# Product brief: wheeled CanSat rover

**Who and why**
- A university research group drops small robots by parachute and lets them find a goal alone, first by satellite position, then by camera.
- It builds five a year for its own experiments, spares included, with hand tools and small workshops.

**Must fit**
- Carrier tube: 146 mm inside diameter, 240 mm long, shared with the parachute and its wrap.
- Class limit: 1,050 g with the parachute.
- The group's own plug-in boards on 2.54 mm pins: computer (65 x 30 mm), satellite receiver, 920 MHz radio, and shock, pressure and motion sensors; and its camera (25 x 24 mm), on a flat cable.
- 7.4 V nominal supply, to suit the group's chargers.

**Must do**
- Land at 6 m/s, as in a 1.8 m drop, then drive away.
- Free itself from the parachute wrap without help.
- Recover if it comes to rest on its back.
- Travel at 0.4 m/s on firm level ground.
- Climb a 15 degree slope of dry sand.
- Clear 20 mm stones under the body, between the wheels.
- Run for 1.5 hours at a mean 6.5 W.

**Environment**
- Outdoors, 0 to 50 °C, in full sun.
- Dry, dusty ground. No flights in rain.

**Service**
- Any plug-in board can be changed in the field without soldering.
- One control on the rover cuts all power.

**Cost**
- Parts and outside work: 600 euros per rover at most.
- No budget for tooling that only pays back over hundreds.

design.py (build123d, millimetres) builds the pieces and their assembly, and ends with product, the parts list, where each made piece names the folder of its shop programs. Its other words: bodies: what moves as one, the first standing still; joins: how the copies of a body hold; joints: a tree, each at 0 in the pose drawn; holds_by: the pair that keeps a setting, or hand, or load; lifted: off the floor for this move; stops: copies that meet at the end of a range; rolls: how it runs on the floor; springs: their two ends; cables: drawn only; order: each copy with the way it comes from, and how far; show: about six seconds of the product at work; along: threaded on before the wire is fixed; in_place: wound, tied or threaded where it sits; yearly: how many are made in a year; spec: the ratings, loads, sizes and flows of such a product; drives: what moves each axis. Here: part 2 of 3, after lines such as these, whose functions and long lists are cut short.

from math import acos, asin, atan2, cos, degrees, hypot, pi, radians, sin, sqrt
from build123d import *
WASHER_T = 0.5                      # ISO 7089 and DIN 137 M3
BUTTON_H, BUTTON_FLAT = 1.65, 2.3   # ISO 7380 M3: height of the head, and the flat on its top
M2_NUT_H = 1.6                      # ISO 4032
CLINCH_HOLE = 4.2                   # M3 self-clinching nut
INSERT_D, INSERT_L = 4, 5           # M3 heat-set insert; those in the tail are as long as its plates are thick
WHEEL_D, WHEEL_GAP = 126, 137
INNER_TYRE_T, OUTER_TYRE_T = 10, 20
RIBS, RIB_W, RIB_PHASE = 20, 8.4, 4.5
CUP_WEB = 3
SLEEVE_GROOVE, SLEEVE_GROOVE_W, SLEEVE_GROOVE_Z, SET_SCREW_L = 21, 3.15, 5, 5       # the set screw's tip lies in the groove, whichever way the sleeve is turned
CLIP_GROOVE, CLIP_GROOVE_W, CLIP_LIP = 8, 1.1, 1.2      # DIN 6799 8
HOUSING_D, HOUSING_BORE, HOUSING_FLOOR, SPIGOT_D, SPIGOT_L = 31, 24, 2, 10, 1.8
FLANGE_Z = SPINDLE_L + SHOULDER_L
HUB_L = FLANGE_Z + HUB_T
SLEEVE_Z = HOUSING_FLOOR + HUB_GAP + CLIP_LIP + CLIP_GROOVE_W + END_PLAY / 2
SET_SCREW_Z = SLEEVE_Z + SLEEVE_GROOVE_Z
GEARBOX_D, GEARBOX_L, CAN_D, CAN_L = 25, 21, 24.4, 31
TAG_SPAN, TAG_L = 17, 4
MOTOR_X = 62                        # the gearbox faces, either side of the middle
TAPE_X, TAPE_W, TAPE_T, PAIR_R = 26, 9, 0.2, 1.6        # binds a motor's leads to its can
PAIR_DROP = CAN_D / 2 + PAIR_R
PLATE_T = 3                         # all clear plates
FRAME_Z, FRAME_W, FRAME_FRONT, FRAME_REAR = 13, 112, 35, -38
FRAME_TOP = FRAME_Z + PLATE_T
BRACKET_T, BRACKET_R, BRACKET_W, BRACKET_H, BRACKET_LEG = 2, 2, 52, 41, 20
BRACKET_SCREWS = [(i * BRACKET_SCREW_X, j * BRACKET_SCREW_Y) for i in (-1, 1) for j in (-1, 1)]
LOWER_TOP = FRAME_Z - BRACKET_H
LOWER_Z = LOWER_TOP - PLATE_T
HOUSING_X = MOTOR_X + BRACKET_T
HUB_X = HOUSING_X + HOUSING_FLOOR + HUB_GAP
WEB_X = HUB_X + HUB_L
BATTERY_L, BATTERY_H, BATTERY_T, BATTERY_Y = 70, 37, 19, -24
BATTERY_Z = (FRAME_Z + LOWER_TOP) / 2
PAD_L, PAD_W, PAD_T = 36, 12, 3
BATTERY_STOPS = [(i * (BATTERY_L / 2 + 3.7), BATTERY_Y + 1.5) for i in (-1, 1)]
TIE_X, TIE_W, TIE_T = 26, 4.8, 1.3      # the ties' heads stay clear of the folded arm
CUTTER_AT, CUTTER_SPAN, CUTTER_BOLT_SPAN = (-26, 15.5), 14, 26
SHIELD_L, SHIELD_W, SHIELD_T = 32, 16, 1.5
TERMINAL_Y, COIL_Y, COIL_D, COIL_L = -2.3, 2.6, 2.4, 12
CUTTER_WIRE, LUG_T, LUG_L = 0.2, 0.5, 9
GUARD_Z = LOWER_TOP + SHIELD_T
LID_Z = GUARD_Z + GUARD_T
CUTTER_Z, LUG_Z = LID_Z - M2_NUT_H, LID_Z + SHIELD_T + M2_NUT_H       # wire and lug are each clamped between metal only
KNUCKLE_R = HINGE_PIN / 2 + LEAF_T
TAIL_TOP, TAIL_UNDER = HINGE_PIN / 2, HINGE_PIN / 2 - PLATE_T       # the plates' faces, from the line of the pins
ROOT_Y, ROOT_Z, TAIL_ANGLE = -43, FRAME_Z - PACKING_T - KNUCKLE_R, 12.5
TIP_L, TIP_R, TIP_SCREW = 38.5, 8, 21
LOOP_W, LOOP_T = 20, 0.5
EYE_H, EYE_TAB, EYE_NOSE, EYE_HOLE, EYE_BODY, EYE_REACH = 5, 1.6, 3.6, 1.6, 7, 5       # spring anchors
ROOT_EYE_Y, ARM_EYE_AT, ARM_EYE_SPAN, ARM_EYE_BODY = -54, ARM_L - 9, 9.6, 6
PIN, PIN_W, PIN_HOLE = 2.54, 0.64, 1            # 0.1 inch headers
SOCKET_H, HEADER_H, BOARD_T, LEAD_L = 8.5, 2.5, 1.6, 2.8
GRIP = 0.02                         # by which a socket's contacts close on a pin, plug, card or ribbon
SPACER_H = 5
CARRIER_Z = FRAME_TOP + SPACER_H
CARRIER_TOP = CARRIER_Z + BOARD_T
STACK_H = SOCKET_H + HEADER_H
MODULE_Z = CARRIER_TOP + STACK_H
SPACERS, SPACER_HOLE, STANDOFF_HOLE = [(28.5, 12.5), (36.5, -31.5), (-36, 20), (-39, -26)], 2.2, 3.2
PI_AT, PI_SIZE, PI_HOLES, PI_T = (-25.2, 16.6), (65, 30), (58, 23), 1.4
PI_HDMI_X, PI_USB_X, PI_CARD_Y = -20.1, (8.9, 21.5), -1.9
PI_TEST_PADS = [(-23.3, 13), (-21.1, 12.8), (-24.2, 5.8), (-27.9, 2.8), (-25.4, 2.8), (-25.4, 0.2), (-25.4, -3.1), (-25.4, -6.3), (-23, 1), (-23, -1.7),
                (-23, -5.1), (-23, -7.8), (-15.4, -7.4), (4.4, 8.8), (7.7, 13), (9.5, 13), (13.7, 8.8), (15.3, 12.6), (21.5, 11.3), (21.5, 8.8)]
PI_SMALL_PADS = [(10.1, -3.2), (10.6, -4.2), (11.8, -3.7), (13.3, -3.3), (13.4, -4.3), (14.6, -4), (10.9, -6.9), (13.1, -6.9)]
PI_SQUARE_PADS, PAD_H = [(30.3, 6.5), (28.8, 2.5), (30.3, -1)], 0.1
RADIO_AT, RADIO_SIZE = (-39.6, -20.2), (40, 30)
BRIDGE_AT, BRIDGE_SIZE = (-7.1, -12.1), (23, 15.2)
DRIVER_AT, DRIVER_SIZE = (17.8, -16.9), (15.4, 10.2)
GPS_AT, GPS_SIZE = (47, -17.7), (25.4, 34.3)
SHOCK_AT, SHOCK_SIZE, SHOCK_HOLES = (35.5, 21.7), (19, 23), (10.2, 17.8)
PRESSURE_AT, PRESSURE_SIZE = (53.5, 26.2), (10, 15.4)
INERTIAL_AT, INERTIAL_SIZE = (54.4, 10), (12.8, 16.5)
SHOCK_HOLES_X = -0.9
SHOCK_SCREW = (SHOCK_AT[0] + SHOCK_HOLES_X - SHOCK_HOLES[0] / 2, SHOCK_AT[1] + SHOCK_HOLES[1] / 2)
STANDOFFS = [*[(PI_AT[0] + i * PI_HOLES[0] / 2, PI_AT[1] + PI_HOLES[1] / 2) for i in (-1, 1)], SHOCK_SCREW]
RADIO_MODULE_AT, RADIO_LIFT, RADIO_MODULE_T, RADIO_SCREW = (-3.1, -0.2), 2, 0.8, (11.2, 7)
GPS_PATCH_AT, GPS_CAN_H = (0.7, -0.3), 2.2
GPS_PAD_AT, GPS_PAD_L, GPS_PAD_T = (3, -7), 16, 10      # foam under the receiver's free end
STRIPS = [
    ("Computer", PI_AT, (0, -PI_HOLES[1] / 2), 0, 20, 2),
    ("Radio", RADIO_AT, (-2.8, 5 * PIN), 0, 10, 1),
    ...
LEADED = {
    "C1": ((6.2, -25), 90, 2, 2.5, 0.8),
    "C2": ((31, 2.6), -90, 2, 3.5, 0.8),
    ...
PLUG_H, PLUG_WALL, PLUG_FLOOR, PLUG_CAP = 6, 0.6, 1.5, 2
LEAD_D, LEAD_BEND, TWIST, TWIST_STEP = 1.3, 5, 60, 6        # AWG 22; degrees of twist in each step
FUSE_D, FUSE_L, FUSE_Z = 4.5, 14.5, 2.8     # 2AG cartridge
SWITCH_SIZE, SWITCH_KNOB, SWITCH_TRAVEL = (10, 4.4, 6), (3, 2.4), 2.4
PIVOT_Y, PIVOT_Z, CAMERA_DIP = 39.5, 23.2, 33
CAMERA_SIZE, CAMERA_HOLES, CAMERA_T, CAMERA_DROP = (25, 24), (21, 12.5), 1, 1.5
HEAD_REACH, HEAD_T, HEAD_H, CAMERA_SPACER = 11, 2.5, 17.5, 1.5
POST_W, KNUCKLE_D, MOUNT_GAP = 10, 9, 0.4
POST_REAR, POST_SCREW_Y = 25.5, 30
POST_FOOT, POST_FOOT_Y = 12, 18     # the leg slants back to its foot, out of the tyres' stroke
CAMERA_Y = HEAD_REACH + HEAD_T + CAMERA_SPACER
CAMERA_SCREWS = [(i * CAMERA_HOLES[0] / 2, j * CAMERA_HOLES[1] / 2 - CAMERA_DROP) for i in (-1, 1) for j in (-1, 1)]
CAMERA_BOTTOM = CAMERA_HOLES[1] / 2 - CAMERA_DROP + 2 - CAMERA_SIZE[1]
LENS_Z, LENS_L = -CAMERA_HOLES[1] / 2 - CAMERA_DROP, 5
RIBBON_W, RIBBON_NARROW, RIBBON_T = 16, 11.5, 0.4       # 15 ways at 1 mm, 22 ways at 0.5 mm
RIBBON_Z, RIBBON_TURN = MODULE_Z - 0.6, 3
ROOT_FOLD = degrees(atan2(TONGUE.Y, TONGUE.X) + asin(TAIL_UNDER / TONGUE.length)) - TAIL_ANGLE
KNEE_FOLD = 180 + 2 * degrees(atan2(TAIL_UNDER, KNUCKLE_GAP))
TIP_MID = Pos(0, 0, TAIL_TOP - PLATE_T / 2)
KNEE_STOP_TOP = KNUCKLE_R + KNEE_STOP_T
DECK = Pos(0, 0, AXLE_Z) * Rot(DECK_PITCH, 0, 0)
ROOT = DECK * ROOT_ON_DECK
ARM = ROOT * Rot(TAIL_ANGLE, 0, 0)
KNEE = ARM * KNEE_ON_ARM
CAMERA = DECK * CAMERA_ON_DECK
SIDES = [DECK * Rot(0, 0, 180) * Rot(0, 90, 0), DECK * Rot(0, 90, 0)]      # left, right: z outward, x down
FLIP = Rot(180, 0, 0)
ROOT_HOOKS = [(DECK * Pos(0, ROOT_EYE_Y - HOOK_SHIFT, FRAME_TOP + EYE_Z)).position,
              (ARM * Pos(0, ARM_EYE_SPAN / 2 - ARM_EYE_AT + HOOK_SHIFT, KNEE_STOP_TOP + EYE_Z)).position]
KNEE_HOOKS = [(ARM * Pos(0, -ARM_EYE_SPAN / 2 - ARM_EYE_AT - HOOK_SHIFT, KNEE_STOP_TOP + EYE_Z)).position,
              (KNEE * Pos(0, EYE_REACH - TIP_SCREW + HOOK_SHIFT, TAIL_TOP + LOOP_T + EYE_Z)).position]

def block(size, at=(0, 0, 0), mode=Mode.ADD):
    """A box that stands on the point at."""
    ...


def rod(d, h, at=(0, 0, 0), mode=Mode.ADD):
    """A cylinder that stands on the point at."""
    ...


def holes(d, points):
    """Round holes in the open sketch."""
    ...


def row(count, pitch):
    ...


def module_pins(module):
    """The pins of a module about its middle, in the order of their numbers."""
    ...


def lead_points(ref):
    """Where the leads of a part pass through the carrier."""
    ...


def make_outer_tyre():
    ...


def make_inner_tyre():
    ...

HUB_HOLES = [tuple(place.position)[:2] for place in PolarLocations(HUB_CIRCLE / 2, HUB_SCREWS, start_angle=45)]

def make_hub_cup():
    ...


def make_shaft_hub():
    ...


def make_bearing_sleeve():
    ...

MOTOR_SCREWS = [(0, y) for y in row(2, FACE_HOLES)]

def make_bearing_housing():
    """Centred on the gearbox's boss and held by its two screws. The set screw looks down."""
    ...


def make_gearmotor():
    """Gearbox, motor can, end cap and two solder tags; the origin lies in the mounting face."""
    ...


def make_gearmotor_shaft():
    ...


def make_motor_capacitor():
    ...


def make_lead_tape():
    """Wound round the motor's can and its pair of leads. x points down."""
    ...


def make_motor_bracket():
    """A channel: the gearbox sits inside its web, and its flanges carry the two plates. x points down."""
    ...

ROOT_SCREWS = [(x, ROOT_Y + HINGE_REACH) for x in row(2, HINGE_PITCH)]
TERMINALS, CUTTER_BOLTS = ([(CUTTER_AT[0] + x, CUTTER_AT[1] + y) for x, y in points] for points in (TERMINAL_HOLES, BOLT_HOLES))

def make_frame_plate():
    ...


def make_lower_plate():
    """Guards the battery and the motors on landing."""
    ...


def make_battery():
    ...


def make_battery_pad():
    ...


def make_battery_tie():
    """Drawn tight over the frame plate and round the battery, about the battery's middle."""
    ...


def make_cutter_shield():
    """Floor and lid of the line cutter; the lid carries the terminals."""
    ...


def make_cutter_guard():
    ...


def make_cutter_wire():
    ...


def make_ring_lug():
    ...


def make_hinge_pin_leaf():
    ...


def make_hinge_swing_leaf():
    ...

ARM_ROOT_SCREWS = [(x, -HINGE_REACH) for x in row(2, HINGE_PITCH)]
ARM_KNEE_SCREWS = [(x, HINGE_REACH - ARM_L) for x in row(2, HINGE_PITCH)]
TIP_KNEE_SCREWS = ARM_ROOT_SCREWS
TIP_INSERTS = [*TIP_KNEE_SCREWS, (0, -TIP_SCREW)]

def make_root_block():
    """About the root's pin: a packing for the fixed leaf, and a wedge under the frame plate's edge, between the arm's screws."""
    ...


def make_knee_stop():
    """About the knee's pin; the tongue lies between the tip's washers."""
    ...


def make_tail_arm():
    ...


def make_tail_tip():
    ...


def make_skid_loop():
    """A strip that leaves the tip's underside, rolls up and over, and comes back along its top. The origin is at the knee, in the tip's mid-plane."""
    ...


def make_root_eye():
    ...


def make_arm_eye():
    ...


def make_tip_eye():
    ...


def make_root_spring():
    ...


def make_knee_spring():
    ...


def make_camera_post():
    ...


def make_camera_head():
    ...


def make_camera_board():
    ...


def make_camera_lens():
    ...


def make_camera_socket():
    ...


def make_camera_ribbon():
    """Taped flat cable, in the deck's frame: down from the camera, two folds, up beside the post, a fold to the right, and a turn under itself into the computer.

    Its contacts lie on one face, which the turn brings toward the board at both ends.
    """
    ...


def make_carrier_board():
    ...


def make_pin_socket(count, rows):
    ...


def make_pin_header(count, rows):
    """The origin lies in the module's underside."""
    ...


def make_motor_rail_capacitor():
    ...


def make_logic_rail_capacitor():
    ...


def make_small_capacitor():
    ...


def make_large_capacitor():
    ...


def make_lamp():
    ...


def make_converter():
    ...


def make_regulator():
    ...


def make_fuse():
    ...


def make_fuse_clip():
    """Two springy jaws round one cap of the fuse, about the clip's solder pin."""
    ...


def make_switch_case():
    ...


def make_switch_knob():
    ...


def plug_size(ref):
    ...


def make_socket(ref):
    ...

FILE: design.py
def make_plug(ref):
    """As it sits in its socket, about the socket's origin."""
    (length, width), (*_, ways, pitch, _) = plug_size(ref), LEADED[ref]
    with BuildPart() as plug:
        block((length - 2 * PLUG_WALL, width - 2 * PLUG_WALL, PLUG_H - PLUG_FLOOR), (0, 0, PLUG_FLOOR))
        block((2.8, 1, PLUG_H - PLUG_FLOOR - 1), (0, 0.5 - width / 2, PLUG_FLOOR + 1))      # key
        block((length, width, PLUG_CAP), (0, 0, PLUG_H))
        for x in row(ways, pitch):
            block((pitch - 0.8, 1.7, 1.5), (x, 0, PLUG_H + PLUG_CAP - 1.5), Mode.SUBTRACT)
    return plug.part


# ---------------------------------------------------------------- bought modules, with their smallest parts

def module_board(module, size, corner, mounts=(), mount_d=0, parts=(), thickness=BOARD_T):
    """A module's board with its holes, and its small parts as (x, y, length, width)."""
    with BuildPart() as board:
        with BuildSketch():
            RectangleRounded(*size, corner)
            holes(PIN_HOLE, module_pins(module))
            if mounts:
                holes(mount_d, mounts)
        extrude(amount=thickness)
        for x, y, length, width in parts:
            block((length, width, 0.7), (x, y, thickness))
    return board.part


def corners(span, x=0, y=0):
    return [(x + i, y + j) for i in row(2, span[0]) for j in row(2, span[1])]


def make_computer():
    end = PI_SIZE[0] / 2
    board = module_board("Computer", PI_SIZE, 3, corners(PI_HOLES), 2.75, thickness=PI_T)
    with BuildPart() as computer:
        add(board)
        with Locations((22.9, -6)), GridLocations(PIN, PIN, 2, 2):      # RUN and TV pads
            rod(PIN_HOLE, PI_T, mode=Mode.SUBTRACT)
        with BuildSketch(Plane.XY.offset(PI_T)):                        # test pads, mounting rings and the ports' solder tabs
            for d, points in ((1.6, PI_TEST_PADS), (0.8, PI_SMALL_PADS), (5.5, corners(PI_HOLES))):
                with Locations(*points):
                    Circle(d / 2)
            holes(2.75, corners(PI_HOLES))
            with Locations(*PI_SQUARE_PADS):
                Rectangle(2.2, 2.4)
            with Locations(*corners((10.8, 4.5), PI_HDMI_X, 11), *[tab for x in PI_USB_X for tab in corners((5.4, 3), x, 12)]):
                SlotOverall(1.3, 0.6, rotation=90)
        extrude(amount=PAD_H)
        block((12, 12, 1.2), (-6.5, 0, -1.2))                           # processor
        block((12, 12, 1.4), (7.5 - end, PI_CARD_Y, -1.4))              # card slot
        block((11.5, 11 - GRIP, 0.8), (7.25 - end, PI_CARD_Y, -1.1), Mode.SUBTRACT)
        block((3.5, 16, 1.2), (end - 1.75, 0, -1.2))                    # camera socket
        block((2.5, RIBBON_NARROW, RIBBON_T - GRIP), (end - 1.25, 0, RIBBON_Z - MODULE_Z - (RIBBON_T - GRIP) / 2), Mode.SUBTRACT)
    return computer.part


def port(size):
    with BuildPart() as shell:
        block(size)
        fillet(shell.edges().filter_by(Axis.Y), 0.6)
        block((size[0] - 0.8, size[1] - 1, size[2] - 0.8), (0, 0.5, 0.4), Mode.SUBTRACT)
    return shell.part


USB_SIZE, HDMI_SIZE = (7.6, 5.6, 2.6), (11.2, 7.6, 3.3)     # micro-B and mini-HDMI


def make_usb_port():
    return port(USB_SIZE)


def make_hdmi_port():
    return port(HDMI_SIZE)


def make_memory_card():
    return chip(15, 11, 0.8)        # microSD


def make_radio_adapter():
    notches = [(15, y) for y in row(2, RADIO_SIZE[1] - 1)]
    return module_board("Radio", RADIO_SIZE, 0.5, notches, 2.6, [(15, 7, 1, 1), (15, -7.5, 1, 1)])


def make_radio_module():
    """On its board-to-board plug and one pillar."""
    with BuildPart() as module:
        with BuildSketch(Plane.XY.offset(RADIO_LIFT)):
            RectangleRounded(29.5, 20, 0.5)
        extrude(amount=RADIO_MODULE_T)
        block((4, 14, RADIO_LIFT), (-9, 0, 0))
        rod(3.5, RADIO_LIFT, RADIO_SCREW)
        for x, y, length, width in ((8.7, 2.1, 1.6, 3.2), (-13.4, 7.8, 1.6, 2), (8.1, -6.3, 1.2, 2)):
            block((length, width, 0.9), (x, y, RADIO_LIFT + RADIO_MODULE_T))
    return module.part


def make_radio_can():
    return chip(19, 17, 2)


def make_radio_screw():
    with BuildPart() as head:
        rod(4, 1.6)
        fillet(head.edges().group_by(Axis.Z)[-1], 0.8)
        cross_recess(2.2, 1.6)
    return head.part


def make_radio_aerial():
    """A quarter-wave wire, from its foot on the module."""
    with BuildPart() as aerial:
        with BuildLine():
            path = Spline((0, 0, 0), (-1, 0.2, 2.4), (-4.5, 1.5, 3.2), (-6, 4.5, 3.8), (-4.5, 8, 4.8), (0, 10.5, 6), (6, 11.6, 6.5), (17, 10.9, 6),
                          (31, 8.3, 3.5), (42.5, 5.1, 0.5), (48.5, 3.4, -1.5), (51, 1.8, -2.5), tangents=[(0, 0, 1), (1, -0.8, -0.3)])
        with BuildSketch():
            Circle(0.65)
        sweep(path=path)
    return aerial.part


def make_bridge_board():
    return module_board("Bridge", BRIDGE_SIZE, 1, parts=[(-9.5, 3, 0.8, 1.6), (-6.5, -0.5, 0.8, 1.6), (0, -2.8, 1.6, 0.8), (10.2, -2, 0.8, 2.4),
                                                         (-0.5, 0, 0.8, 1.6), (-4.5, 2.2, 1.6, 0.8)])


def make_bridge_chip():
    with BuildPart() as body:       # TSSOP-24
        block((4.4, 7.8, 1.1))
        with GridLocations(0, 0.65, 1, 12):
            block((6.4, 0.3, 0.4))
    return body.part


def make_driver_board():
    return module_board("Driver", DRIVER_SIZE, 0.5, parts=[(-4.2, 0.9, 2, 1.2), (-4.2, -0.9, 2, 1.2)])


def make_gps_board():
    mounts = [(x, 2.6 - GPS_SIZE[1] / 2) for x in row(2, 8 * PIN)]
    return module_board("GPS", GPS_SIZE, 2.5, mounts, 2.5, [(-10, 6.5, 2, 2.6), (-10, 2.8, 2, 1.2), (-10, 0.3, 2.8, 1.6), (-10, -3.3, 2, 2.6), (-10, -7.6, 2.6, 2)])


def make_gps_pad():
    """Cut from sheet and stood on its edge."""
    return chip(GPS_PAD_L, STACK_H, GPS_PAD_T)


def make_gps_can():
    with BuildPart() as can:
        block((16, 16, GPS_CAN_H))
        with GridLocations(1.5, 16, 10, 2):     # soldered edge pads
            block((0.8, 1.6, 0.6))
    return can.part


def make_gps_patch():
    with BuildPart() as patch:
        with BuildSketch():
            RectangleRounded(15, 15, 1)
        extrude(amount=2.4)
        block((12, 11.5, 2.55), (0.6, 0, 0))
        rod(3.6, 2.9, (0.8, 0, 0))
        fillet(patch.edges().group_by(Axis.Z)[-1], 0.3)
    return patch.part


def make_gps_jack():
    with BuildPart() as jack:       # U.FL
        block((2.6, 2.6, 0.4))
        rod(2, 1.25)
        rod(1.4, 1, (0, 0, 0.4), Mode.SUBTRACT)
    return jack.part


def make_shock_board():
    return module_board("Shock", SHOCK_SIZE, 0.3, corners(SHOCK_HOLES, SHOCK_HOLES_X), STANDOFF_HOLE,
                        [(-1, 4, 1.8, 0.9), (3, 0.5, 0.9, 1.8), (-3.5, -3.6, 1.8, 0.9), (0, -3.6, 1.8, 0.9)])


def make_pressure_board():
    return module_board("Pressure", PRESSURE_SIZE, 0.3, parts=[(0.5, 3.5, 1.6, 0.9), (0.5, -4.5, 1.6, 0.9), (3.3, -4, 0.9, 1.6), (2.7, -6.2, 1.6, 0.9)])


def make_inertial_board():
    return module_board("Inertial", INERTIAL_SIZE, 1.2, [(0.7, y) for y in row(2, 13)], 2.2, [(4.5, 3, 1, 2), (4.8, -2, 0.8, 1.6), (-0.9, 3.6, 1.6, 0.8)])


def chip(length, width, height):
    with BuildPart() as body:
        block((length, width, height))
    return body.part


# ---------------------------------------------------------------- standard parts

def ring(outer, bore, height):
    with BuildPart() as part:
        rod(outer, height)
        rod(bore, height, mode=Mode.SUBTRACT)
    return part.part


def hexagon(flats, height, z=0, mode=Mode.ADD):
    with BuildSketch(Plane.XY.offset(z)) as section:
        RegularPolygon(flats / 2, 6, major_radius=False)
    extrude(section.sketch, height, mode=mode)


def cross_recess(span, top):
    for size in ((span, span / 5, span / 3), (span / 5, span, span / 3)):
        block(size, (0, 0, top - span / 3), Mode.SUBTRACT)


def screw_blank(d, length, head):
    """A shank with its point, under a head that is given as its outline from the rim up."""
    with BuildSketch(Plane.XZ) as section:
        with BuildLine():
            Polyline(head[-1], (0, head[-1][1]), (0, -length), (0.38 * d, -length), (d / 2, 0.12 * d - length), (d / 2, 0), (head[0][0], 0), head[0])
            ThreePointArc(*head)
        make_face()
    revolve(section.sketch, Axis.Z)


def make_pan_screw(d, length):
    """ISO 7045."""
    head = {2: [(2, 0.7), (1.7, 1.25), (1.2, 1.6)], 3: [(2.8, 1.05), (2.35, 1.9), (1.6, 2.4)]}[d]
    with BuildPart() as screw:
        screw_blank(d, length, head)
        cross_recess(d, head[-1][1])
    return screw.part


def make_button_screw(length):
    """ISO 7380 M3."""
    with BuildPart() as screw:
        screw_blank(3, length, [(2.85, 0.25), (2.1, 1.1), (BUTTON_FLAT / 2, BUTTON_H)])
        hexagon(1.9, 1.1, BUTTON_H - 1.1, Mode.SUBTRACT)
    return screw.part


def make_cap_screw(length):
    """ISO 4762 M2."""
    with BuildPart() as screw:
        screw_blank(2, length, [(1.9, 1.8), (1.86, 1.93), (1.75, 2)])
        hexagon(1.5, 1.1, 0.9, Mode.SUBTRACT)
    return screw.part


def make_hex_screw():
    """ISO 4017 M3 x 6."""
    with BuildPart() as screw:
        rod(3, 6, (0, 0, -6))
        hexagon(5.5, 2)
    return screw.part


def make_set_screw():
    """ISO 4026 M3."""
    with BuildPart() as screw:
        rod(3, SET_SCREW_L, (0, 0, -SET_SCREW_L))
        chamfer(screw.edges().group_by(Axis.Z)[0], 0.35)
        hexagon(1.5, 2, -2, Mode.SUBTRACT)
    return screw.part


def make_hex_nut(d, flats, height):
    """ISO 4032, and threaded hexagon spacers."""
    with BuildPart() as nut:
        hexagon(flats, height)
        rod(d, height, mode=Mode.SUBTRACT)
    return nut.part


def make_hub_clip():
    with BuildPart() as clip:
        add(ring(2 * CLIP_GROOVE, CLIP_GROOVE, 1))
        block((CLIP_GROOVE, 6.8, 1), (CLIP_GROOVE / 2, 0, 0), Mode.SUBTRACT)
    return clip.part


def make_clinch_nut():
    with BuildPart() as nut:
        rod(6.3, 1.5)
        rod(CLINCH_HOLE, 0.9, (0, 0, -0.9))
        rod(3, 2.4, (0, 0, -0.9), Mode.SUBTRACT)
    return nut.part


def make_insert(length):
    with BuildPart() as insert:
        rod(INSERT_D, length, (0, 0, -length))
        rod(3, length, (0, 0, -length), Mode.SUBTRACT)
    return insert.part


# ---------------------------------------------------------------- places

def above(frame, points, z):
    return [frame * Pos(x, y, z) for x, y in points]


def below(frame, points, z):
    return [place * FLIP for place in above(frame, points, z)]


def on_sides(z, points=((0, 0),), turn=Location()):
    return [side * Pos(x, y, z) * turn for side in SIDES for x, y in points]


def on_carrier(ref):
    at, angle, *_ = LEADED[ref]
    if ref == "J5":
        return DECK * Pos(*at, CARRIER_Z) * FLIP
    return DECK * Pos(*at, CARRIER_TOP) * Rot(0, 0, angle)


def on_module(at, x=0, y=0, z=0):
    return DECK * Pos(at[0] + x, at[1] + y, MODULE_Z + z)


def strip_places(z, size=None, module=None):
    return [DECK * Pos(*at, z) * Pos(*middle) * Rot(0, 0, angle) for name, at, middle, angle, count, rows in STRIPS
            if size in (None, (count, rows)) and module in (None, name)]


def between(hooks):
    """A spring from hook to hook, with its hooks upright."""
    way = hooks[1] - hooks[0]
    return Plane(hooks[0], x_dir=way.cross(Vector(1, 0, 0)), z_dir=way).location


def on_camera(y, turn):
    return [CAMERA * Pos(x, y, z) * Rot(turn, 0, 0) for x, z in CAMERA_SCREWS]


TREADS = [side * Rot(0, 0, way * RIB_PHASE) for side, way in zip(SIDES, (-1, 1))]
POST_SCREW, FOOT_SCREW = [(0, POST_SCREW_Y)], [(0, POST_FOOT_Y)]
LEAD_SOCKETS = ["J2", "J3", "J5"]
CUTTER = DECK * Pos(*CUTTER_AT)
PIVOT = DECK * Pos(0, PIVOT_Y, PIVOT_Z)
RADIO_MODULE = on_module(RADIO_AT, *RADIO_MODULE_AT, BOARD_T)
RADIO_TOP = RADIO_LIFT + RADIO_MODULE_T

if __name__ == "__main__":
    outer_tyre, inner_tyre, hub_cup, shaft_hub, hub_clip = make_outer_tyre(), make_inner_tyre(), make_hub_cup(), make_shaft_hub(), make_hub_clip()
    gearmotor, shaft, motor_capacitor, bracket = make_gearmotor(), make_gearmotor_shaft(), make_motor_capacitor(), make_motor_bracket()
    pad, tie, lug, pin_leaf, swing_leaf = make_battery_pad(), make_battery_tie(), make_ring_lug(), make_hinge_pin_leaf(), make_hinge_swing_leaf()
    lead_socket, lead_plug, small_capacitor, usb_port = make_socket("J2"), make_plug("J2"), make_small_capacitor(), make_usb_port()
    housing, sleeve, tape, shield, fuse_clip = make_bearing_housing(), make_bearing_sleeve(), make_lead_tape(), make_cutter_shield(), make_fuse_clip()
    socket_6, socket_8, socket_10 = (make_pin_socket(count, 1) for count in (6, 8, 10))
    header_6, header_8, header_10 = (make_pin_header(count, 1) for count in (6, 8, 10))
    screw_5, screw_6, screw_8 = (make_pan_screw(3, length) for length in (5, 6, 8))
    screw_m2, cutter_screw, button_screw, set_screw = make_pan_screw(2, 8), make_pan_screw(2, 14), make_button_screw(8), make_set_screw()
    board_screw, spacer_screw, insert, tail_insert = make_cap_screw(4), make_cap_screw(5), make_insert(INSERT_L), make_insert(PLATE_T)
    washer, nut, clinch_nut = ring(7, 3.2, WASHER_T), make_hex_nut(3, 5.5, 2.4), make_clinch_nut()
    nut_m2, spacer, standoff, camera_spacer = make_hex_nut(2, 4, M2_NUT_H), make_hex_nut(2, 4, SPACER_H), make_hex_nut(3, 5.5, STACK_H), ring(4, 2.2, CAMERA_SPACER)

    assembly = Compound(children=[
        DECK * Pos(0, 0, FRAME_Z) * make_frame_plate(),  # Frame plate-1
        DECK * Pos(0, 0, LOWER_Z) * make_lower_plate(),  # Lower plate-1
        *[place * bracket for place in on_sides(MOTOR_X)],  # Motor bracket
        *[place * clinch_nut for place in below(DECK, BRACKET_SCREWS, FRAME_Z - BRACKET_T)],  # Clinch nut
        *[place * clinch_nut for place in above(DECK, BRACKET_SCREWS, LOWER_TOP + BRACKET_T)],  # Clinch nut
        *[place * washer for place in above(DECK, BRACKET_SCREWS + POST_SCREW, FRAME_TOP)],  # Frame washer
        *[place * washer for place in below(DECK, BRACKET_SCREWS + FOOT_SCREW, LOWER_Z)],  # Frame washer
        *[place * button_screw for place in above(DECK, BRACKET_SCREWS + POST_SCREW, FRAME_TOP + WASHER_T)],  # Frame screw, nylon patch
        *[place * button_screw for place in below(DECK, BRACKET_SCREWS + FOOT_SCREW, LOWER_Z - WASHER_T)],  # Frame screw, nylon patch

        *[place * gearmotor for place in on_sides(MOTOR_X)],  # Gearmotor
        *[place * shaft for place in on_sides(MOTOR_X)],  # Gearmotor shaft
        *[place * housing for place in on_sides(HOUSING_X)],  # Bearing housing
        *[place * button_screw for place in on_sides(HOUSING_X + HOUSING_FLOOR, MOTOR_SCREWS)],  # Motor screw, thread lock
        *[place * motor_capacitor for place in on_sides(MOTOR_X - GEARBOX_L - CAN_L - TAG_L + 0.7)],  # Motor capacitor
        *[place * tape for place in on_sides(TAPE_X - TAPE_W / 2)],  # Lead tape
        *[place * shaft_hub for place in on_sides(HUB_X)],  # Shaft hub
        *[place * sleeve for place in on_sides(HOUSING_X + SLEEVE_Z)],  # Bearing sleeve
        *[place * hub_clip for place in on_sides(HUB_X + CLIP_LIP + 0.05)],  # Hub clip
        *[place * set_screw for place in on_sides(HOUSING_X + SET_SCREW_Z, [(SLEEVE_GROOVE / 2 + SET_SCREW_L, 0)], Rot(0, 90, 0))],  # Set screw, thread lock
        *[place * hub_cup for place in on_sides(WHEEL_GAP / 2)],  # Hub cup
        *[tread * Pos(0, 0, WHEEL_GAP / 2) * inner_tyre for tread in TREADS],  # Inner tyre
        *[tread * Pos(0, 0, WHEEL_GAP / 2 + INNER_TYRE_T) * outer_tyre for tread in TREADS],  # Outer tyre
        *[place * washer for place in on_sides(WEB_X + CUP_WEB, HUB_HOLES)],  # Wheel washer
        *[place * button_screw for place in on_sides(WEB_X + CUP_WEB + WASHER_T, HUB_HOLES)],  # Wheel screw, nylon patch

        DECK * Pos(0, BATTERY_Y, BATTERY_Z) * make_battery(),  # Battery-1
        *[DECK * Pos(0, BATTERY_Y, z) * pad for z in (FRAME_Z - PAD_T, LOWER_TOP)],  # Battery pad
        *[place * standoff for place in above(DECK, BATTERY_STOPS, LOWER_TOP)],  # Battery stop
        *[place * screw_8 for place in below(DECK, BATTERY_STOPS, LOWER_Z)],  # Battery stop screw
        *[DECK * Pos(x, BATTERY_Y, BATTERY_Z) * tie for x in (-TIE_X, TIE_X)],  # Battery tie
        *[CUTTER * Pos(0, 0, z) * shield for z in (LOWER_TOP, LID_Z)],  # Line cutter shield
        CUTTER * Pos(0, 0, GUARD_Z) * make_cutter_guard(),  # Line cutter guard-1
        CUTTER * Pos(0, 0, CUTTER_Z) * make_cutter_wire(),  # Line cutter wire-1
        *[place * screw_m2 for place in below(DECK, TERMINALS, CUTTER_Z - CUTTER_WIRE)],  # Terminal screw
        *[place * Rot(0, 0, 180) * lug for place in above(DECK, TERMINALS, LUG_Z)],  # Ring lug
        *[place * nut_m2 for z in (CUTTER_Z, LID_Z + SHIELD_T, LUG_Z + LUG_T) for place in above(DECK, TERMINALS, z)],  # Terminal nut
        *[place * cutter_screw for place in below(DECK, CUTTER_BOLTS, LOWER_Z)],  # Cutter screw, nylon patch
        *[place * nut_m2 for place in above(DECK, CUTTER_BOLTS, LID_Z + SHIELD_T)],  # Cutter nut

        *[place * pin_leaf for place in (ROOT, KNEE)],  # Hinge pin leaf
        *[place * swing_leaf for place in (ARM, KNEE)],  # Hinge swing leaf
        ROOT * make_root_block(),  # Root block-1
        *[place * screw_8 for place in above(DECK, ROOT_SCREWS, FRAME_TOP)],  # Root screw, nylon patch
        *[place * nut for place in below(DECK, ROOT_SCREWS, ROOT_Z + TAIL_TOP)],  # Root nut
        ARM * Pos(0, 0, TAIL_UNDER) * make_tail_arm(),  # Tail arm-1
        *[place * button_screw for place in above(ARM, ARM_ROOT_SCREWS, KNUCKLE_R)],  # Arm screw
        *[place * nut for place in below(ARM, ARM_ROOT_SCREWS, TAIL_UNDER)],  # Arm nut
        KNEE * Pos(0, 0, KNUCKLE_R) * make_knee_stop(),  # Knee stop-1
        *[place * tail_insert for place in above(ARM, ARM_KNEE_SCREWS, TAIL_TOP) + above(KNEE, TIP_INSERTS, TAIL_TOP)],  # Tail insert
        *[place * screw_6 for place in above(ARM, ARM_KNEE_SCREWS, KNEE_STOP_TOP + WASHER_T)],  # Knee screw
        *[place * screw_5 for place in above(KNEE, TIP_KNEE_SCREWS, KNUCKLE_R + 2 * WASHER_T)],  # Tip screw
        *[place * washer for place in above(KNEE, TIP_KNEE_SCREWS, KNUCKLE_R)],  # Knee washer
        *[place * washer for place in above(ARM, ARM_KNEE_SCREWS, KNEE_STOP_TOP) + above(KNEE, TIP_KNEE_SCREWS, KNUCKLE_R + WASHER_T)],  # Lock washer
        KNEE * Pos(0, 0, TAIL_UNDER) * make_tail_tip(),  # Tail tip-1
        KNEE * TIP_MID * make_skid_loop(),  # Skid loop-1
        DECK * Pos(0, ROOT_EYE_Y + EYE_REACH, FRAME_TOP) * make_root_eye(),  # Root eye-1
        ARM * Pos(0, -ARM_EYE_AT, KNEE_STOP_TOP) * make_arm_eye(),  # Arm eye-1
        KNEE * Pos(0, -TIP_SCREW, TAIL_TOP + LOOP_T) * make_tip_eye(),  # Tip eye-1
        KNEE * Pos(0, -TIP_SCREW, TAIL_TOP + LOOP_T + EYE_H) * screw_8,  # Skid screw-1
        between(ROOT_HOOKS) * make_root_spring(),  # Root spring-1
        between(KNEE_HOOKS) * make_knee_spring(),  # Knee spring-1

        PIVOT * make_camera_post(),  # Camera post-1
        *[place * insert for place in above(DECK, POST_SCREW, FRAME_Z) + below(DECK, FOOT_SCREW, LOWER_TOP)],  # Post insert
        CAMERA * make_camera_head(),  # Camera head-1
        CAMERA * Pos(-POST_W / 2, 0, 0) * Rot(0, -90, 0) * make_pan_screw(3, 10),  # Pivot screw-1
        CAMERA * Plane.YZ.offset(POST_W / 2 - 2.5).location * nut,  # Pivot nut-1
        CAMERA * make_camera_board(),  # Camera board-1
        CAMERA * Pos(0, CAMERA_Y + CAMERA_T, LENS_Z) * Rot(-90, 0, 0) * make_camera_lens(),  # Camera lens-1
        CAMERA * Pos(0, CAMERA_Y - 1.25, CAMERA_BOTTOM) * make_camera_socket(),  # Camera socket-1
        *[place * camera_spacer for place in on_camera(HEAD_REACH + HEAD_T, -90)],  # Camera spacer
        *[place * screw_m2 for place in on_camera(CAMERA_Y + CAMERA_T, -90)],  # Camera screw
        *[place * nut_m2 for place in on_camera(HEAD_REACH, 90)],  # Camera nut
        DECK * make_camera_ribbon(),  # Camera ribbon-1

        DECK * Pos(0, 0, CARRIER_Z) * make_carrier_board(),  # Carrier board-1
        *[place * spacer for place in above(DECK, SPACERS, FRAME_TOP)],  # Board spacer
        *[place * spacer_screw for place in below(DECK, SPACERS, FRAME_Z)],  # Spacer screw, nylon patch
        *[place * board_screw for place in above(DECK, SPACERS, CARRIER_TOP)],  # Board screw, nylon patch
        *[place * standoff for place in above(DECK, STANDOFFS, CARRIER_TOP)],  # Module standoff
        *[place * screw_8 for place in below(DECK, STANDOFFS[:2], CARRIER_Z)],  # Standoff screw
        DECK * Pos(*SHOCK_SCREW, CARRIER_Z) * FLIP * screw_6,  # Sensor foot screw-1
        DECK * Pos(*SHOCK_SCREW, MODULE_Z + BOARD_T) * make_hex_screw(),  # Sensor screw-1
        *[place * make_pin_socket(20, 2) for place in strip_places(CARRIER_TOP, (20, 2))],  # Pin socket 40
        *[place * socket_10 for place in strip_places(CARRIER_TOP, (10, 1))],  # Pin socket 10
        *[place * make_pin_socket(9, 1) for place in strip_places(CARRIER_TOP, (9, 1))],  # Pin socket 9
        *[place * socket_8 for place in strip_places(CARRIER_TOP, (8, 1))],  # Pin socket 8
        *[place * socket_6 for place in strip_places(CARRIER_TOP, (6, 1))],  # Pin socket 6
        *[place * make_pin_socket(5, 1) for place in strip_places(CARRIER_TOP, (5, 1))],  # Pin socket 5
        on_carrier("C1") * make_motor_rail_capacitor(),  # Motor rail capacitor-1
        on_carrier("C2") * make_logic_rail_capacitor(),  # Logic rail capacitor-1
        *[on_carrier(ref) * small_capacitor for ref in ("C3", "C4", "C5")],  # Small capacitor
        on_carrier("C6") * make_large_capacitor(),  # Large capacitor-1
        on_carrier("D1") * make_lamp(),  # Red lamp-1
        on_carrier("D2") * make_lamp(),  # Clear lamp-1
        on_carrier("U1") * make_converter(),  # Converter-1
        on_carrier("U2") * make_regulator(),  # Regulator-1
        *[on_carrier("F1") * Rot(0, 0, turn) * Pos(LEADED["F1"][3] / 2, 0) * fuse_clip for turn in (0, 180)],  # Fuse clip
        on_carrier("F1") * Pos(0, 0, FUSE_Z) * make_fuse(),  # Fuse-1
        on_carrier("SW1") * make_switch_case(),  # Main switch-1
        on_carrier("SW1") * Pos(-SWITCH_TRAVEL / 2, 0, SWITCH_SIZE[2] - 3) * make_switch_knob(),  # Switch knob-1
        *[on_carrier(ref) * lead_socket for ref in LEAD_SOCKETS],  # Lead socket
        *[on_carrier(ref) * lead_plug for ref in LEAD_SOCKETS],  # Lead plug
        on_carrier("J1") * make_socket("J1"),  # Battery socket-1
        on_carrier("J1") * make_plug("J1"),  # Battery plug-1
        on_carrier("J4") * make_socket("J4"),  # Arming socket-1
        on_carrier("J4") * make_plug("J4"),  # Arming plug-1

        on_module(PI_AT) * make_computer(),  # Computer-1
        *[place * make_pin_header(20, 2) for place in strip_places(MODULE_Z, module="Computer")],  # Computer header
        *[on_module(PI_AT, x, PI_SIZE[1] / 2 + 1 - USB_SIZE[1] / 2, -USB_SIZE[2]) * usb_port for x in PI_USB_X],  # USB port
        on_module(PI_AT, PI_HDMI_X, PI_SIZE[1] / 2 + 0.5 - HDMI_SIZE[1] / 2, -HDMI_SIZE[2]) * make_hdmi_port(),  # HDMI port-1
        on_module(PI_AT, 5.5 - PI_SIZE[0] / 2, PI_CARD_Y, -1.1) * make_memory_card(),  # Memory card-1
        on_module(RADIO_AT) * make_radio_adapter(),  # Radio adapter-1
        *[place * header_10 for place in strip_places(MODULE_Z, module="Radio")],  # Radio header
        RADIO_MODULE * make_radio_module(),  # Radio module-1
        RADIO_MODULE * Pos(-2.6, 0, RADIO_TOP) * make_radio_can(),  # Radio can-1
        RADIO_MODULE * Pos(*RADIO_SCREW, RADIO_TOP) * make_radio_screw(),  # Radio fixing-1
        RADIO_MODULE * Pos(-13.3, -6.9, RADIO_TOP) * make_radio_aerial(),  # Radio aerial-1
        on_module(BRIDGE_AT) * make_bridge_board(),  # Bridge module-1
        *[place * header_8 for place in strip_places(MODULE_Z, module="Bridge")],  # Bridge header
        on_module(BRIDGE_AT, 5.3, -0.2, BOARD_T) * make_bridge_chip(),  # Bridge chip-1
        on_module(BRIDGE_AT, -3.9, -0.6, BOARD_T) * chip(2.5, 3.2, 0.8),  # Bridge crystal-1
        on_module(DRIVER_AT) * make_driver_board(),  # Driver module-1
        *[place * header_6 for place in strip_places(MODULE_Z, module="Driver")],  # Driver header
        on_module(DRIVER_AT, 0.2, 0, BOARD_T) * chip(3, 2, 0.8),  # Driver chip-1
        on_module(GPS_AT, *GPS_PAD_AT, -STACK_H / 2) * Rot(90, 0, 0) * Pos(0, 0, -GPS_PAD_T / 2) * make_gps_pad(),  # GPS pad-1
        on_module(GPS_AT) * make_gps_board(),  # GPS module-1
        *[place * make_pin_header(9, 1) for place in strip_places(MODULE_Z, module="GPS")],  # GPS header
        on_module(GPS_AT, *GPS_PATCH_AT, BOARD_T) * make_gps_can(),  # GPS receiver-1
        on_module(GPS_AT, *GPS_PATCH_AT, BOARD_T + GPS_CAN_H) * make_gps_patch(),  # GPS patch-1
        on_module(GPS_AT, -5.5, -11.3, BOARD_T) * make_gps_jack(),  # GPS jack-1
        on_module(SHOCK_AT) * make_shock_board(),  # Shock module-1
        *[place * header_6 for place in strip_places(MODULE_Z, module="Shock")],  # Shock header
        on_module(SHOCK_AT, -1, 0.2, BOARD_T) * chip(3, 3, 1.4),  # Shock chip-1
        on_module(PRESSURE_AT) * make_pressure_board(),  # Pressure module-1
        *[place * header_6 for place in strip_places(MODULE_Z, module="Pressure")],  # Pressure header
        on_module(PRESSURE_AT, 0.8, -0.5, BOARD_T) * chip(2.5, 2.5, 0.9),  # Pressure chip-1
        on_module(INERTIAL_AT) * make_inertial_board(),  # Inertial module-1
        *[place * make_pin_header(5, 1) for place in strip_places(MODULE_Z, module="Inertial")],  # Inertial header
        on_module(INERTIAL_AT, 1.2, -1.5, BOARD_T) * chip(3, 3, 1),  # Inertial chip-1
    ])


# ---------------------------------------------------------------- product

def copies(name, *numbers):
    return [f"{name}-{n}" for n in numbers]


def point(frame, x=0, y=0, z=0):
    return list((frame * Pos(x, y, z)).position)


def way(frame, x, y, z):
    return list(((frame * Pos(x, y, z)).position - frame.position).normalized())


def put(names, direction=None, travel=25):
    step = {"put": [names] if isinstance(names, str) else names}
    return step | {"from": direction, "travel": travel} if direction else step


def made(folder, material, finish, **more):
    return {"folder": folder, "material": material, "finish": finish, **more}


def bought(name, finish, grams, **more):
    return {"bought": name, "finish": finish, "grams": grams, **more}


def tapped(d, pitch, start, end):
    return {"male": False, "d": d, "pitch": pitch, "from": start, "to": end}


UP, DOWN, FORWARD, LEFT, RIGHT = way(DECK, 0, 0, 1), way(DECK, 0, 0, -1), way(DECK, 0, 1, 0), [-1, 0, 0], [1, 0, 0]
TAIL_UP, TAIL_DOWN, TAIL_REAR = way(ARM, 0, 0, 1), way(ARM, 0, 0, -1), way(ARM, 0, -1, 0)
LENS_WAY, LENS_BACK = way(CAMERA, 0, 1, 0), way(CAMERA, 0, -1, 0)

GEARMOTOR = "brushed gear motor 25 mm, 7.2 V, spur gearbox 47:1, 120 rpm, 0.55 N m and 1.3 A at stall"
HINGE = "stainless butt hinge 25 x 24 x 1.2"
SWITCH = "slide switch SPDT 0.3 A"
# Liquid thread lock would crack the plastics, so the screws that pass through them have a nylon patch.
MOTOR_SCREW, SET_SCREW = (f"{name} screw, thread lock" for name in ("Motor", "Set"))
WHEEL_SCREW, FRAME_SCREW, BOARD_SCREW, SPACER_SCREW, ROOT_SCREW, CUTTER_SCREW = (
    f"{name} screw, nylon patch" for name in ("Wheel", "Frame", "Board", "Spacer", "Root", "Cutter"))
BLACK, WHITE, MILKY = "black plastic", "white plastic", "#e9e5d8 plastic"

# Bought modules: what each is sold as, its sockets, and its parts as (piece, copies, finish, grams)
MODULES = [
    ("Raspberry Pi Zero WH computer, 5 V 2 W", copies("Pin socket 40", 1),
     [("Computer", 1, "#3f9f5c plastic", 7), ("Computer header", 1, "tin", 3), ("USB port", 2, "nickel", 0.3), ("HDMI port", 1, "nickel", 0.6)]),
    ("IM920 920 MHz radio module on its adapter, 3.3 V", copies("Pin socket 10", 1, 2),
     [("Radio adapter", 1, "#23789a plastic", 4), ("Radio header", 2, "tin", 0.7), ("Radio module", 1, "#23789a plastic", 2),
      ("Radio can", 1, "#ecebe8 paint", 1), ("Radio fixing", 1, "nickel", 0.12), ("Radio aerial", 1, "black rubber", 0.3)]),
    ("SC16IS750 I2C to UART bridge module, 3.3 V", copies("Pin socket 8", 1, 2),
     [("Bridge module", 1, "#1c3478 plastic", 1.2), ("Bridge header", 2, "tin", 0.6), ("Bridge chip", 1, "#3a3a3a plastic", 0.1), ("Bridge crystal", 1, "nickel", 0.05)]),
    ("DRV8835 dual motor driver module, 11 V, 2 x 1.5 A", copies("Pin socket 6", 1, 2),
     [("Driver module", 1, "#6fb57f plastic", 0.6), ("Driver header", 2, "tin", 0.4), ("Driver chip", 1, "#3a3a3a plastic", 0.05)]),
    ("Adafruit Ultimate GPS v3 module, 5 V", copies("Pin socket 9", 1),
     [("GPS module", 1, "#1b4a86 plastic", 3), ("GPS header", 1, "tin", 0.6), ("GPS receiver", 1, "nickel", 1.5), ("GPS patch", 1, "#f0dfc0 plastic", 3), ("GPS jack", 1, "brass", 0.025)]),
    ("ADXL377 200 g accelerometer module, 3.3 V", copies("Pin socket 6", 3),
     [("Shock module", 1, "#e0393c plastic", 1.3), ("Shock header", 1, "tin", 0.4), ("Shock chip", 1, "#3a3a3a plastic", 0.05)]),
    ("BME280 pressure sensor module, 3.3 V", copies("Pin socket 6", 4),
     [("Pressure module", 1, "#4f9e6c plastic", 0.5), ("Pressure header", 1, "tin", 0.4), ("Pressure chip", 1, "nickel", 0.05)]),
    ("MPU-9250 gyro and compass module, 3.3 V", copies("Pin socket 5", 1),
     [("Inertial module", 1, "#1c3a80 plastic", 0.7), ("Inertial header", 1, "tin", 0.35), ("Inertial chip", 1, "#3a3a3a plastic", 0.05)]),
]


def module_copies(parts):
    return [name for piece, count, *_ in parts for name in copies(piece, *range(1, count + 1))]


SOLDERED = [*[name for _, sockets, _ in MODULES for name in sockets], "Motor rail capacitor-1", "Logic rail capacitor-1", *copies("Small capacitor", 1, 2, 3),
            "Large capacitor-1", "Red lamp-1", "Clear lamp-1", "Converter-1", "Regulator-1", *copies("Fuse clip", 1, 2),
            *copies("Lead socket", 1, 2), "Battery socket-1", "Arming socket-1"]
PLUGS = [(f"{name} plug-{n}", f"{name} socket-{n}") for name, n in (("Lead", 1), ("Lead", 2), ("Battery", 1), ("Arming", 1), ("Lead", 3))]
CAMERA_PARTS = ["Camera board-1", "Camera lens-1", "Camera socket-1"]


def wheel_copies(n):
    screws = range(4 * n - 3, 4 * n + 1)
    return [*[f"{name}-{n}" for name in ("Outer tyre", "Inner tyre", "Hub cup", "Shaft hub", "Hub clip", "Gearmotor shaft")],
            *copies("Wheel washer", *screws), *copies(WHEEL_SCREW, *screws)]


def drive_steps(n, outward, inward):
    """One gearmotor on its bracket, built aside and screwed under the frame plate."""
    return [{"group": f"drive {n}", "steps": [
                put(f"Motor bracket-{n}"),
                put(copies("Clinch nut", 2 * n - 1, 2 * n), DOWN, 8), put(copies("Clinch nut", 2 * n + 3, 2 * n + 4), UP, 8),
                put([f"Gearmotor-{n}", f"Gearmotor shaft-{n}"], inward, 35), put(f"Bearing housing-{n}", outward),
                put(copies(MOTOR_SCREW, 2 * n - 1, 2 * n), outward), put(f"Motor capacitor-{n}", inward), {"put": [f"Lead tape-{n}"], "in_place": "wound"}]},
            put(f"@drive {n}", DOWN, 50)]


def wheel_steps(n, outward, inward):
    screws = range(4 * n - 3, 4 * n + 1)
    return [{"group": f"hub {n}", "steps": [put(f"Shaft hub-{n}"), put(f"Bearing sleeve-{n}", inward), put(f"Hub clip-{n}", UP)]},
            put(f"@hub {n}", outward), put(f"{SET_SCREW}-{n}", DOWN, 15),
            {"group": f"wheel {n}", "steps": [put(f"Inner tyre-{n}"), put(f"Outer tyre-{n}", outward), put(f"Hub cup-{n}", outward, 35)]},
            put(f"@wheel {n}", outward), put(copies("Wheel washer", *screws), outward, 35), put(copies(WHEEL_SCREW, *screws), outward, 40)]


def cable(finish, d, points, first, last):
    """A lead through points of the deck's frame; first and last are its directions at the two ends."""
    points = [Vector(p) for p in points]
    ways = [first, *[tuple((b - m).normalized() + (m - a).normalized()) for a, m, b in zip(points, points[1:], points[2:])], last]
    return {"d": d, "finish": finish, "through": [["body", point(DECK, *p), way(DECK, *w)] for p, w in zip(points, ways)]}


def twisted_pair(ref, lean, route, ends, last, back=1):
    """A red and a blue lead that rise from a plug, lean toward x and back, run twisted along route, and part to their ends."""
    path = Edge.make_spline([Vector(p) for p in route])
    count, side, strands = round(path.length / TWIST_STEP), Vector(0, 1, 0), ([], [])
    for k in range(count + 1):
        along = path % (k / count)
        side = (side - along * side.dot(along)).normalized().rotate(Axis((0, 0, 0), along), TWIST * (k > 2))
        for strand, sign in zip(strands, (1, -1)):
            strand.append(path @ (k / count) + side * (sign * LEAD_D * 0.55))
    mouth = CARRIER_TOP + PLUG_H + PLUG_CAP - 1.5
    starts = sorted([lead_points(ref)[0], lead_points(ref)[-1]], key=lambda p: lean * p[0])
    return [cable(finish, LEAD_D, [(x, y, mouth), (x + lean * LEAD_BEND, y - back - k, mouth + LEAD_BEND + 1.5 - k), *strand, *end], (0, 0, 1), last)
            for k, (finish, (x, y), strand, end) in enumerate(zip(("#d8303c plastic", "#1c2a9c plastic"), starts, strands, ends))]


def motor_leads(ref, side, route):
    """Down beside the frame plate's tab, past the battery's end, and along under the motor, through its tape, to its tags."""
    x = side * (MOTOR_X - GEARBOX_L - CAN_L - TAG_L / 2)
    under = [(side * 43.5, -33, 0), (side * 44, -22, -8.5), (side * 44, -11, -14), (side * 39.5, -2.5, -14.8),
             *[(side * (TAPE_X + along), 0, -PAIR_DROP) for along in (TAPE_W / 2 + 1, 0, -TAPE_W / 2)]]
    ends = [[(x + side * 6, y * 0.6, -14), (x, y, -7.5), (x, y, -1.25)] for y in row(2, TAG_SPAN)]
    return twisted_pair(ref, side, route + under, ends, (0, 0, 1))


def cutter_leads():
    """Down from the plug, in a bow that lets it be pulled, to the lugs on the cutter's lid."""
    barrel_y, barrel_z = CUTTER_AT[1] + TERMINAL_Y + LUG_L, LUG_Z + 1.3
    return [cable("#d8303c plastic", LEAD_D, [(x, y, CARRIER_Z - PLUG_H - PLUG_CAP + 1.5), (x, y, 9), (x, y - 5, 2), ((x + lug) / 2, y - 4, -4),
                                              (lug, y, -10), (lug, barrel_y + 4, barrel_z + 0.5), (lug, barrel_y, barrel_z)], (0, 0, -1), (0, -1, 0))
            for (x, y), (lug, _) in zip(lead_points("J5"), TERMINALS)]


product = {
    "name": "Two-wheeled CanSat rover",
    "yearly": 5,
    "pieces": {
        "Frame plate": made("frame_plate", "PC", "clear"),
        "Lower plate": made("lower_plate", "PC", "clear"),
        "Tail arm": made("tail_arm", "PC", "clear"),
        "Tail tip": made("tail_tip", "PC", "clear"),
        "Motor bracket": made("motor_bracket", "aluminium 5052-H32", "aluminium"),
        "Shaft hub": made("shaft_hub", "aluminium 6061-T6", "aluminium", threads=[tapped(3, 0.5, [x, y, FLANGE_Z], [x, y, HUB_L]) for x, y in HUB_HOLES]),
        "Bearing housing": made("bearing_housing", "aluminium 6061-T6", "aluminium",
                                threads=[tapped(3, 0.5, [HOUSING_BORE / 2, 0, SET_SCREW_Z], [HOUSING_D / 2, 0, SET_SCREW_Z])]),
        "Bearing sleeve": made("bearing_sleeve", "acetal (POM)", BLACK),
        "Knee stop": made("knee_stop", "stainless steel 304", "stainless steel"),
        "Root block": made("root_block", "PETG", "clear"),
        "Hub cup": made("hub_cup", "PETG", WHITE),
        "Outer tyre": made("outer_tyre", "foam", "#2a2a2a foam"),
        "Inner tyre": made("inner_tyre", "foam", "#2a2a2a foam"),
        "Battery pad": made("battery_pad", "foam", "#2a2a2a foam"),
        "GPS pad": made("gps_pad", "foam", "#2a2a2a foam"),
        "Line cutter shield": made("cutter_shield", "phenolic laminate", "#7a4a22 plastic"),
        "Line cutter guard": made("cutter_guard", "phenolic laminate", "#7a4a22 plastic"),
        "Skid loop": made("skid_loop", "PET", "#f1eee2 plastic", flexible=True),
        "Root eye": made("root_eye", "PETG", MILKY),
        "Arm eye": made("arm_eye", "PETG", MILKY),
        "Tip eye": made("tip_eye", "PETG", MILKY),
        "Root spring": made("root_spring", "stainless steel 304", "stainless steel"),
        "Knee spring": made("knee_spring", "stainless steel 304", "stainless steel"),
        "Camera post": made("camera_post", "PETG", WHITE),
        "Camera head": made("camera_head", "PETG", WHITE),
        "Carrier board": made("carrier_board", "FR4", "#c1845f mask"),

        "Gearmotor": bought(GEARMOTOR, "zinc steel", 93, threads=[tapped(3, 0.5, [x, y, 0], [x, y, -5]) for x, y in MOTOR_SCREWS]),
        "Gearmotor shaft": bought(GEARMOTOR, "steel", 2),
        "Motor capacitor": bought("ceramic capacitor 100 nF 50 V", "#c8781e plastic", 0.2),
        "Lead tape": bought("polyester tape 9 mm, wound three times", "#f3e070 plastic", 0.2, material="PET", flexible=True),
        "Battery": bought("lithium-ion battery 2 x 18650, 7.4 V 2.0 Ah, with protection board and thermistor", "#2456b0 plastic", 100),
        "Battery tie": bought("releasable cable tie 4.8 x 200, 200 N", MILKY, 1.2, material="PA6", flexible=True),
        "Line cutter wire": bought("nichrome wire 0.2 mm, 8 ohm", "steel", 0.06),
        "Ring lug": bought("crimp ring terminal M2", "tin", 0.3),
        "Hinge pin leaf": bought(HINGE, "stainless steel", 4, material="stainless steel 304"),
        "Hinge swing leaf": bought(HINGE, "stainless steel", 3.2, material="stainless steel 304"),
        "Camera board": bought("Raspberry Pi camera module v2", "#2f5a3a plastic", 2),
        "Camera lens": bought("Raspberry Pi camera module v2", BLACK, 0.6),
        "Camera socket": bought("Raspberry Pi camera module v2", BLACK, 0.4),
        "Camera ribbon": bought("flat camera cable, 15 to 22 ways, 150 mm, taped", "#f3e070 plastic", 2, flexible=True),
        "Memory card": bought("microSD card 16 GB", BLACK, 0.25),
        **{piece: bought(name, finish, grams) for name, _, parts in MODULES for piece, _, finish, grams in parts},
        **{f"Pin socket {count * rows}": bought(f"pin socket {rows} x {count}, 2.54 mm, 3 A", BLACK, round(0.08 * count * rows, 2)) for *_, count, rows in STRIPS},
        "Motor rail capacitor": bought("electrolytic capacitor 220 uF 16 V", "#dcdee2 paint", 0.6),
        "Logic rail capacitor": bought("electrolytic capacitor 470 uF 10 V", "#dcdee2 paint", 0.9),
        "Small capacitor": bought("ceramic capacitor 100 nF 50 V, radial", "#2b8fd6 plastic", 0.15),
        "Large capacitor": bought("ceramic capacitor 47 uF 10 V, radial", "#2b8fd6 plastic", 0.6),
        "Red lamp": bought("red LED, 5 mm, 2 V 20 mA", "#d8282c plastic", 0.3),
        "Clear lamp": bought("green LED, 5 mm water clear, 2.1 V 20 mA", "clear", 0.3),
        "Converter": bought("TSR 2-2450 step-down converter, 5 V 2 A", "#262626 plastic", 2.6),
        "Regulator": bought("LF33 regulator, TO-251, 3.3 V 0.5 A", "#262626 plastic", 0.35),
        "Fuse": bought("ceramic cartridge fuse 2AG, 3 A, slow", WHITE, 0.7),
        "Fuse clip": bought("fuse clip for 2AG, 10 A", "tin", 0.15, material="phosphor bronze", flexible=True),
        "Main switch": bought(SWITCH, "nickel", 0.8),
        "Switch knob": bought(SWITCH, BLACK, 0.1),
        "Lead socket": bought("JST EH socket, 2 ways, 3 A", WHITE, 0.15),
        "Lead plug": bought("JST EH plug, 2 ways, 3 A", WHITE, 0.15),
        "Battery socket": bought("JST EH socket, 3 ways, 3 A", WHITE, 0.2),
        "Battery plug": bought("JST EH plug, 3 ways, 3 A", WHITE, 0.2),        # the middle way is empty
        "Arming socket": bought("JST PH socket, 4 ways, 2 x 2 A", WHITE, 0.25),
        "Arming plug": bought("JST PH shorting plug, 4 ways, 2 x 2 A", WHITE, 0.25),

        "Board spacer": bought("hexagon spacer M2 x 5, brass", "brass", 0.45, material="brass C360", threads=[tapped(2, 0.4, [0, 0, 0], [0, 0, SPACER_H])]),
        **{name: bought("hexagon spacer M3 x 11, nylon", WHITE, 0.25, material="PA6", threads=[tapped(3, 0.5, [0, 0, 0], [0, 0, STACK_H])])
           for name in ("Module standoff", "Battery stop")},
        "Camera spacer": bought("spacer 4 x 2.2 x 1.5, nylon", BLACK, 0.02, material="PA6"),
        **{name: {"bought": size, "material": "PA6", "finish": WHITE} for name, size in {
            "Sensor screw": "ISO4017 M3x6", "Pivot screw": "ISO7045 M3x10", "Pivot nut": "ISO4032 M3",
            "Camera screw": "ISO7045 M2x8", "Camera nut": "ISO4032 M2"}.items()},
        **{name: {"bought": size, "material": "PC", "finish": "clear"} for name, size in {
            "Arm screw": "ISO7380 M3x8", "Arm nut": "ISO4032 M3", "Skid screw": "ISO7045 M3x8"}.items()},
        "Lock washer": {"bought": "DIN137 M3", "finish": "zinc steel"},
        **{name: {"bought": size} for size, names in {
            "ISO7045 M3x5": ["Tip screw"], "ISO7045 M3x6": ["Knee screw", "Sensor foot screw"], "ISO7045 M3x8": [ROOT_SCREW, "Standoff screw", "Battery stop screw"],
            "ISO7380 M3x8": [MOTOR_SCREW, FRAME_SCREW, WHEEL_SCREW], "ISO4026 M3x5": [SET_SCREW],
            "ISO7045 M2x8": ["Terminal screw"], "ISO7045 M2x14": [CUTTER_SCREW], "ISO4762 M2x4": [BOARD_SCREW], "ISO4762 M2x5": [SPACER_SCREW],
            "ISO7089 M3": ["Frame washer", "Wheel washer", "Knee washer"],
            "ISO4032 M3": ["Root nut"], "ISO4032 M2": ["Terminal nut", "Cutter nut"],
            "CLINCH M3": ["Clinch nut"], "INSERT M3x5": ["Post insert"], "INSERT M3x3": ["Tail insert"], "DIN6799 8": ["Hub clip"]}.items() for name in names},
    },
    "bodies": {
        "body": ["Frame plate-1"],
        "left wheel": wheel_copies(1),
        "right wheel": wheel_copies(2),
        "tail arm": ["Tail arm-1", "Hinge swing leaf-1", "Hinge pin leaf-2", "Knee stop-1", "Arm eye-1",
                     *[name for piece in ("Arm screw", "Arm nut", "Knee screw", "Lock washer", "Tail insert") for name in copies(piece, 1, 2)],
                     "Root spring-1", "Knee spring-1"],     # only one hook of each spring moves with the arm
        "tail tip": ["Tail tip-1", "Hinge swing leaf-2", "Skid loop-1", "Tip eye-1", "Skid screw-1",
                     *copies("Tip screw", 1, 2), *copies("Knee washer", 1, 2), *copies("Lock washer", 3, 4), *copies("Tail insert", 3, 4, 5)],
        "knob": ["Switch knob-1"],
    },
    "joins": [
        *[[f"{a}-{n}", f"{b}-{n}", "glue"] for n in (1, 2) for a, b in (("Outer tyre", "Inner tyre"), ("Outer tyre", "Hub cup"), ("Inner tyre", "Hub cup"))],
        *[[f"Clinch nut-{n}", f"Motor bracket-{(n - 1) // 2 % 2 + 1}", "press"] for n in range(1, 9)],
        *[[f"Motor capacitor-{n}", f"Gearmotor-{n}", "solder"] for n in (1, 2)],
        *[[f"Lead tape-{n}", f"Gearmotor-{n}", "glue"] for n in (1, 2)],
        # The inserts are knurled and melted in
        *[[name, "Camera post-1", "press"] for name in copies("Post insert", 1, 2)],
        *[[f"Tail insert-{n}", "Tail arm-1" if n < 3 else "Tail tip-1", "press"] for n in range(1, 6)],
        *[[name, other, "tie"] for name in copies("Battery tie", 1, 2) for other in ("Battery-1", "Frame plate-1")],
        # The pads are stuck on with double-sided tape
        ["Battery pad-1", "Frame plate-1", "glue"], ["Battery pad-2", "Lower plate-1", "glue"],
        ["GPS pad-1", "Carrier board-1", "glue"], ["GPS pad-1", "GPS module-1", "glue"],
        ["Root eye-1", "Frame plate-1", "glue"], ["Root block-1", "Frame plate-1", "glue"], ["Arm eye-1", "Knee stop-1", "glue"], ["Skid loop-1", "Tail tip-1", "glue"],
        *[[name, "Carrier board-1", "solder"] for name in [*SOLDERED, "Lead socket-3", "Main switch-1"]],
        *[["Fuse-1", clip, "clamp"] for clip in copies("Fuse clip", 1, 2)],
        # Headers, plugs and card are held by their sockets' spring contacts, the ribbon by two latches, and all come out by hand
        *[[f"{parts[1][0]}-{n}", socket, "press"] for _, sockets, parts in MODULES for n, socket in enumerate(sockets, 1)],
        *[[plug, socket, "press"] for plug, socket in PLUGS],
        ["Memory card-1", "Computer-1", "press"],
        ["Camera ribbon-1", "Computer-1", "press"], ["Camera ribbon-1", "Camera socket-1", "press"],
    ],
    "joints": [
        {"name": "left wheel", "type": "hinge", "on": "body", "moves": "left wheel", "at": point(DECK, -MOTOR_X), "axis": LEFT},
        {"name": "right wheel", "type": "hinge", "on": "body", "moves": "right wheel", "at": point(DECK, MOTOR_X), "axis": LEFT},
        {"name": "tail root", "type": "hinge", "on": "body", "moves": "tail arm", "at": point(ROOT), "axis": RIGHT, "range": [0, ROOT_FOLD], "lifted": True},
        {"name": "tail knee", "type": "hinge", "on": "tail arm", "moves": "tail tip", "at": point(KNEE), "axis": RIGHT, "range": [0, KNEE_FOLD], "lifted": True},
        {"name": "main switch", "type": "slide", "on": "body", "moves": "knob", "at": point(on_carrier("SW1"), z=SWITCH_SIZE[2]), "axis": RIGHT,
         "range": [0, SWITCH_TRAVEL], "holds_by": ["Switch knob-1", "Main switch-1"]},
    ],
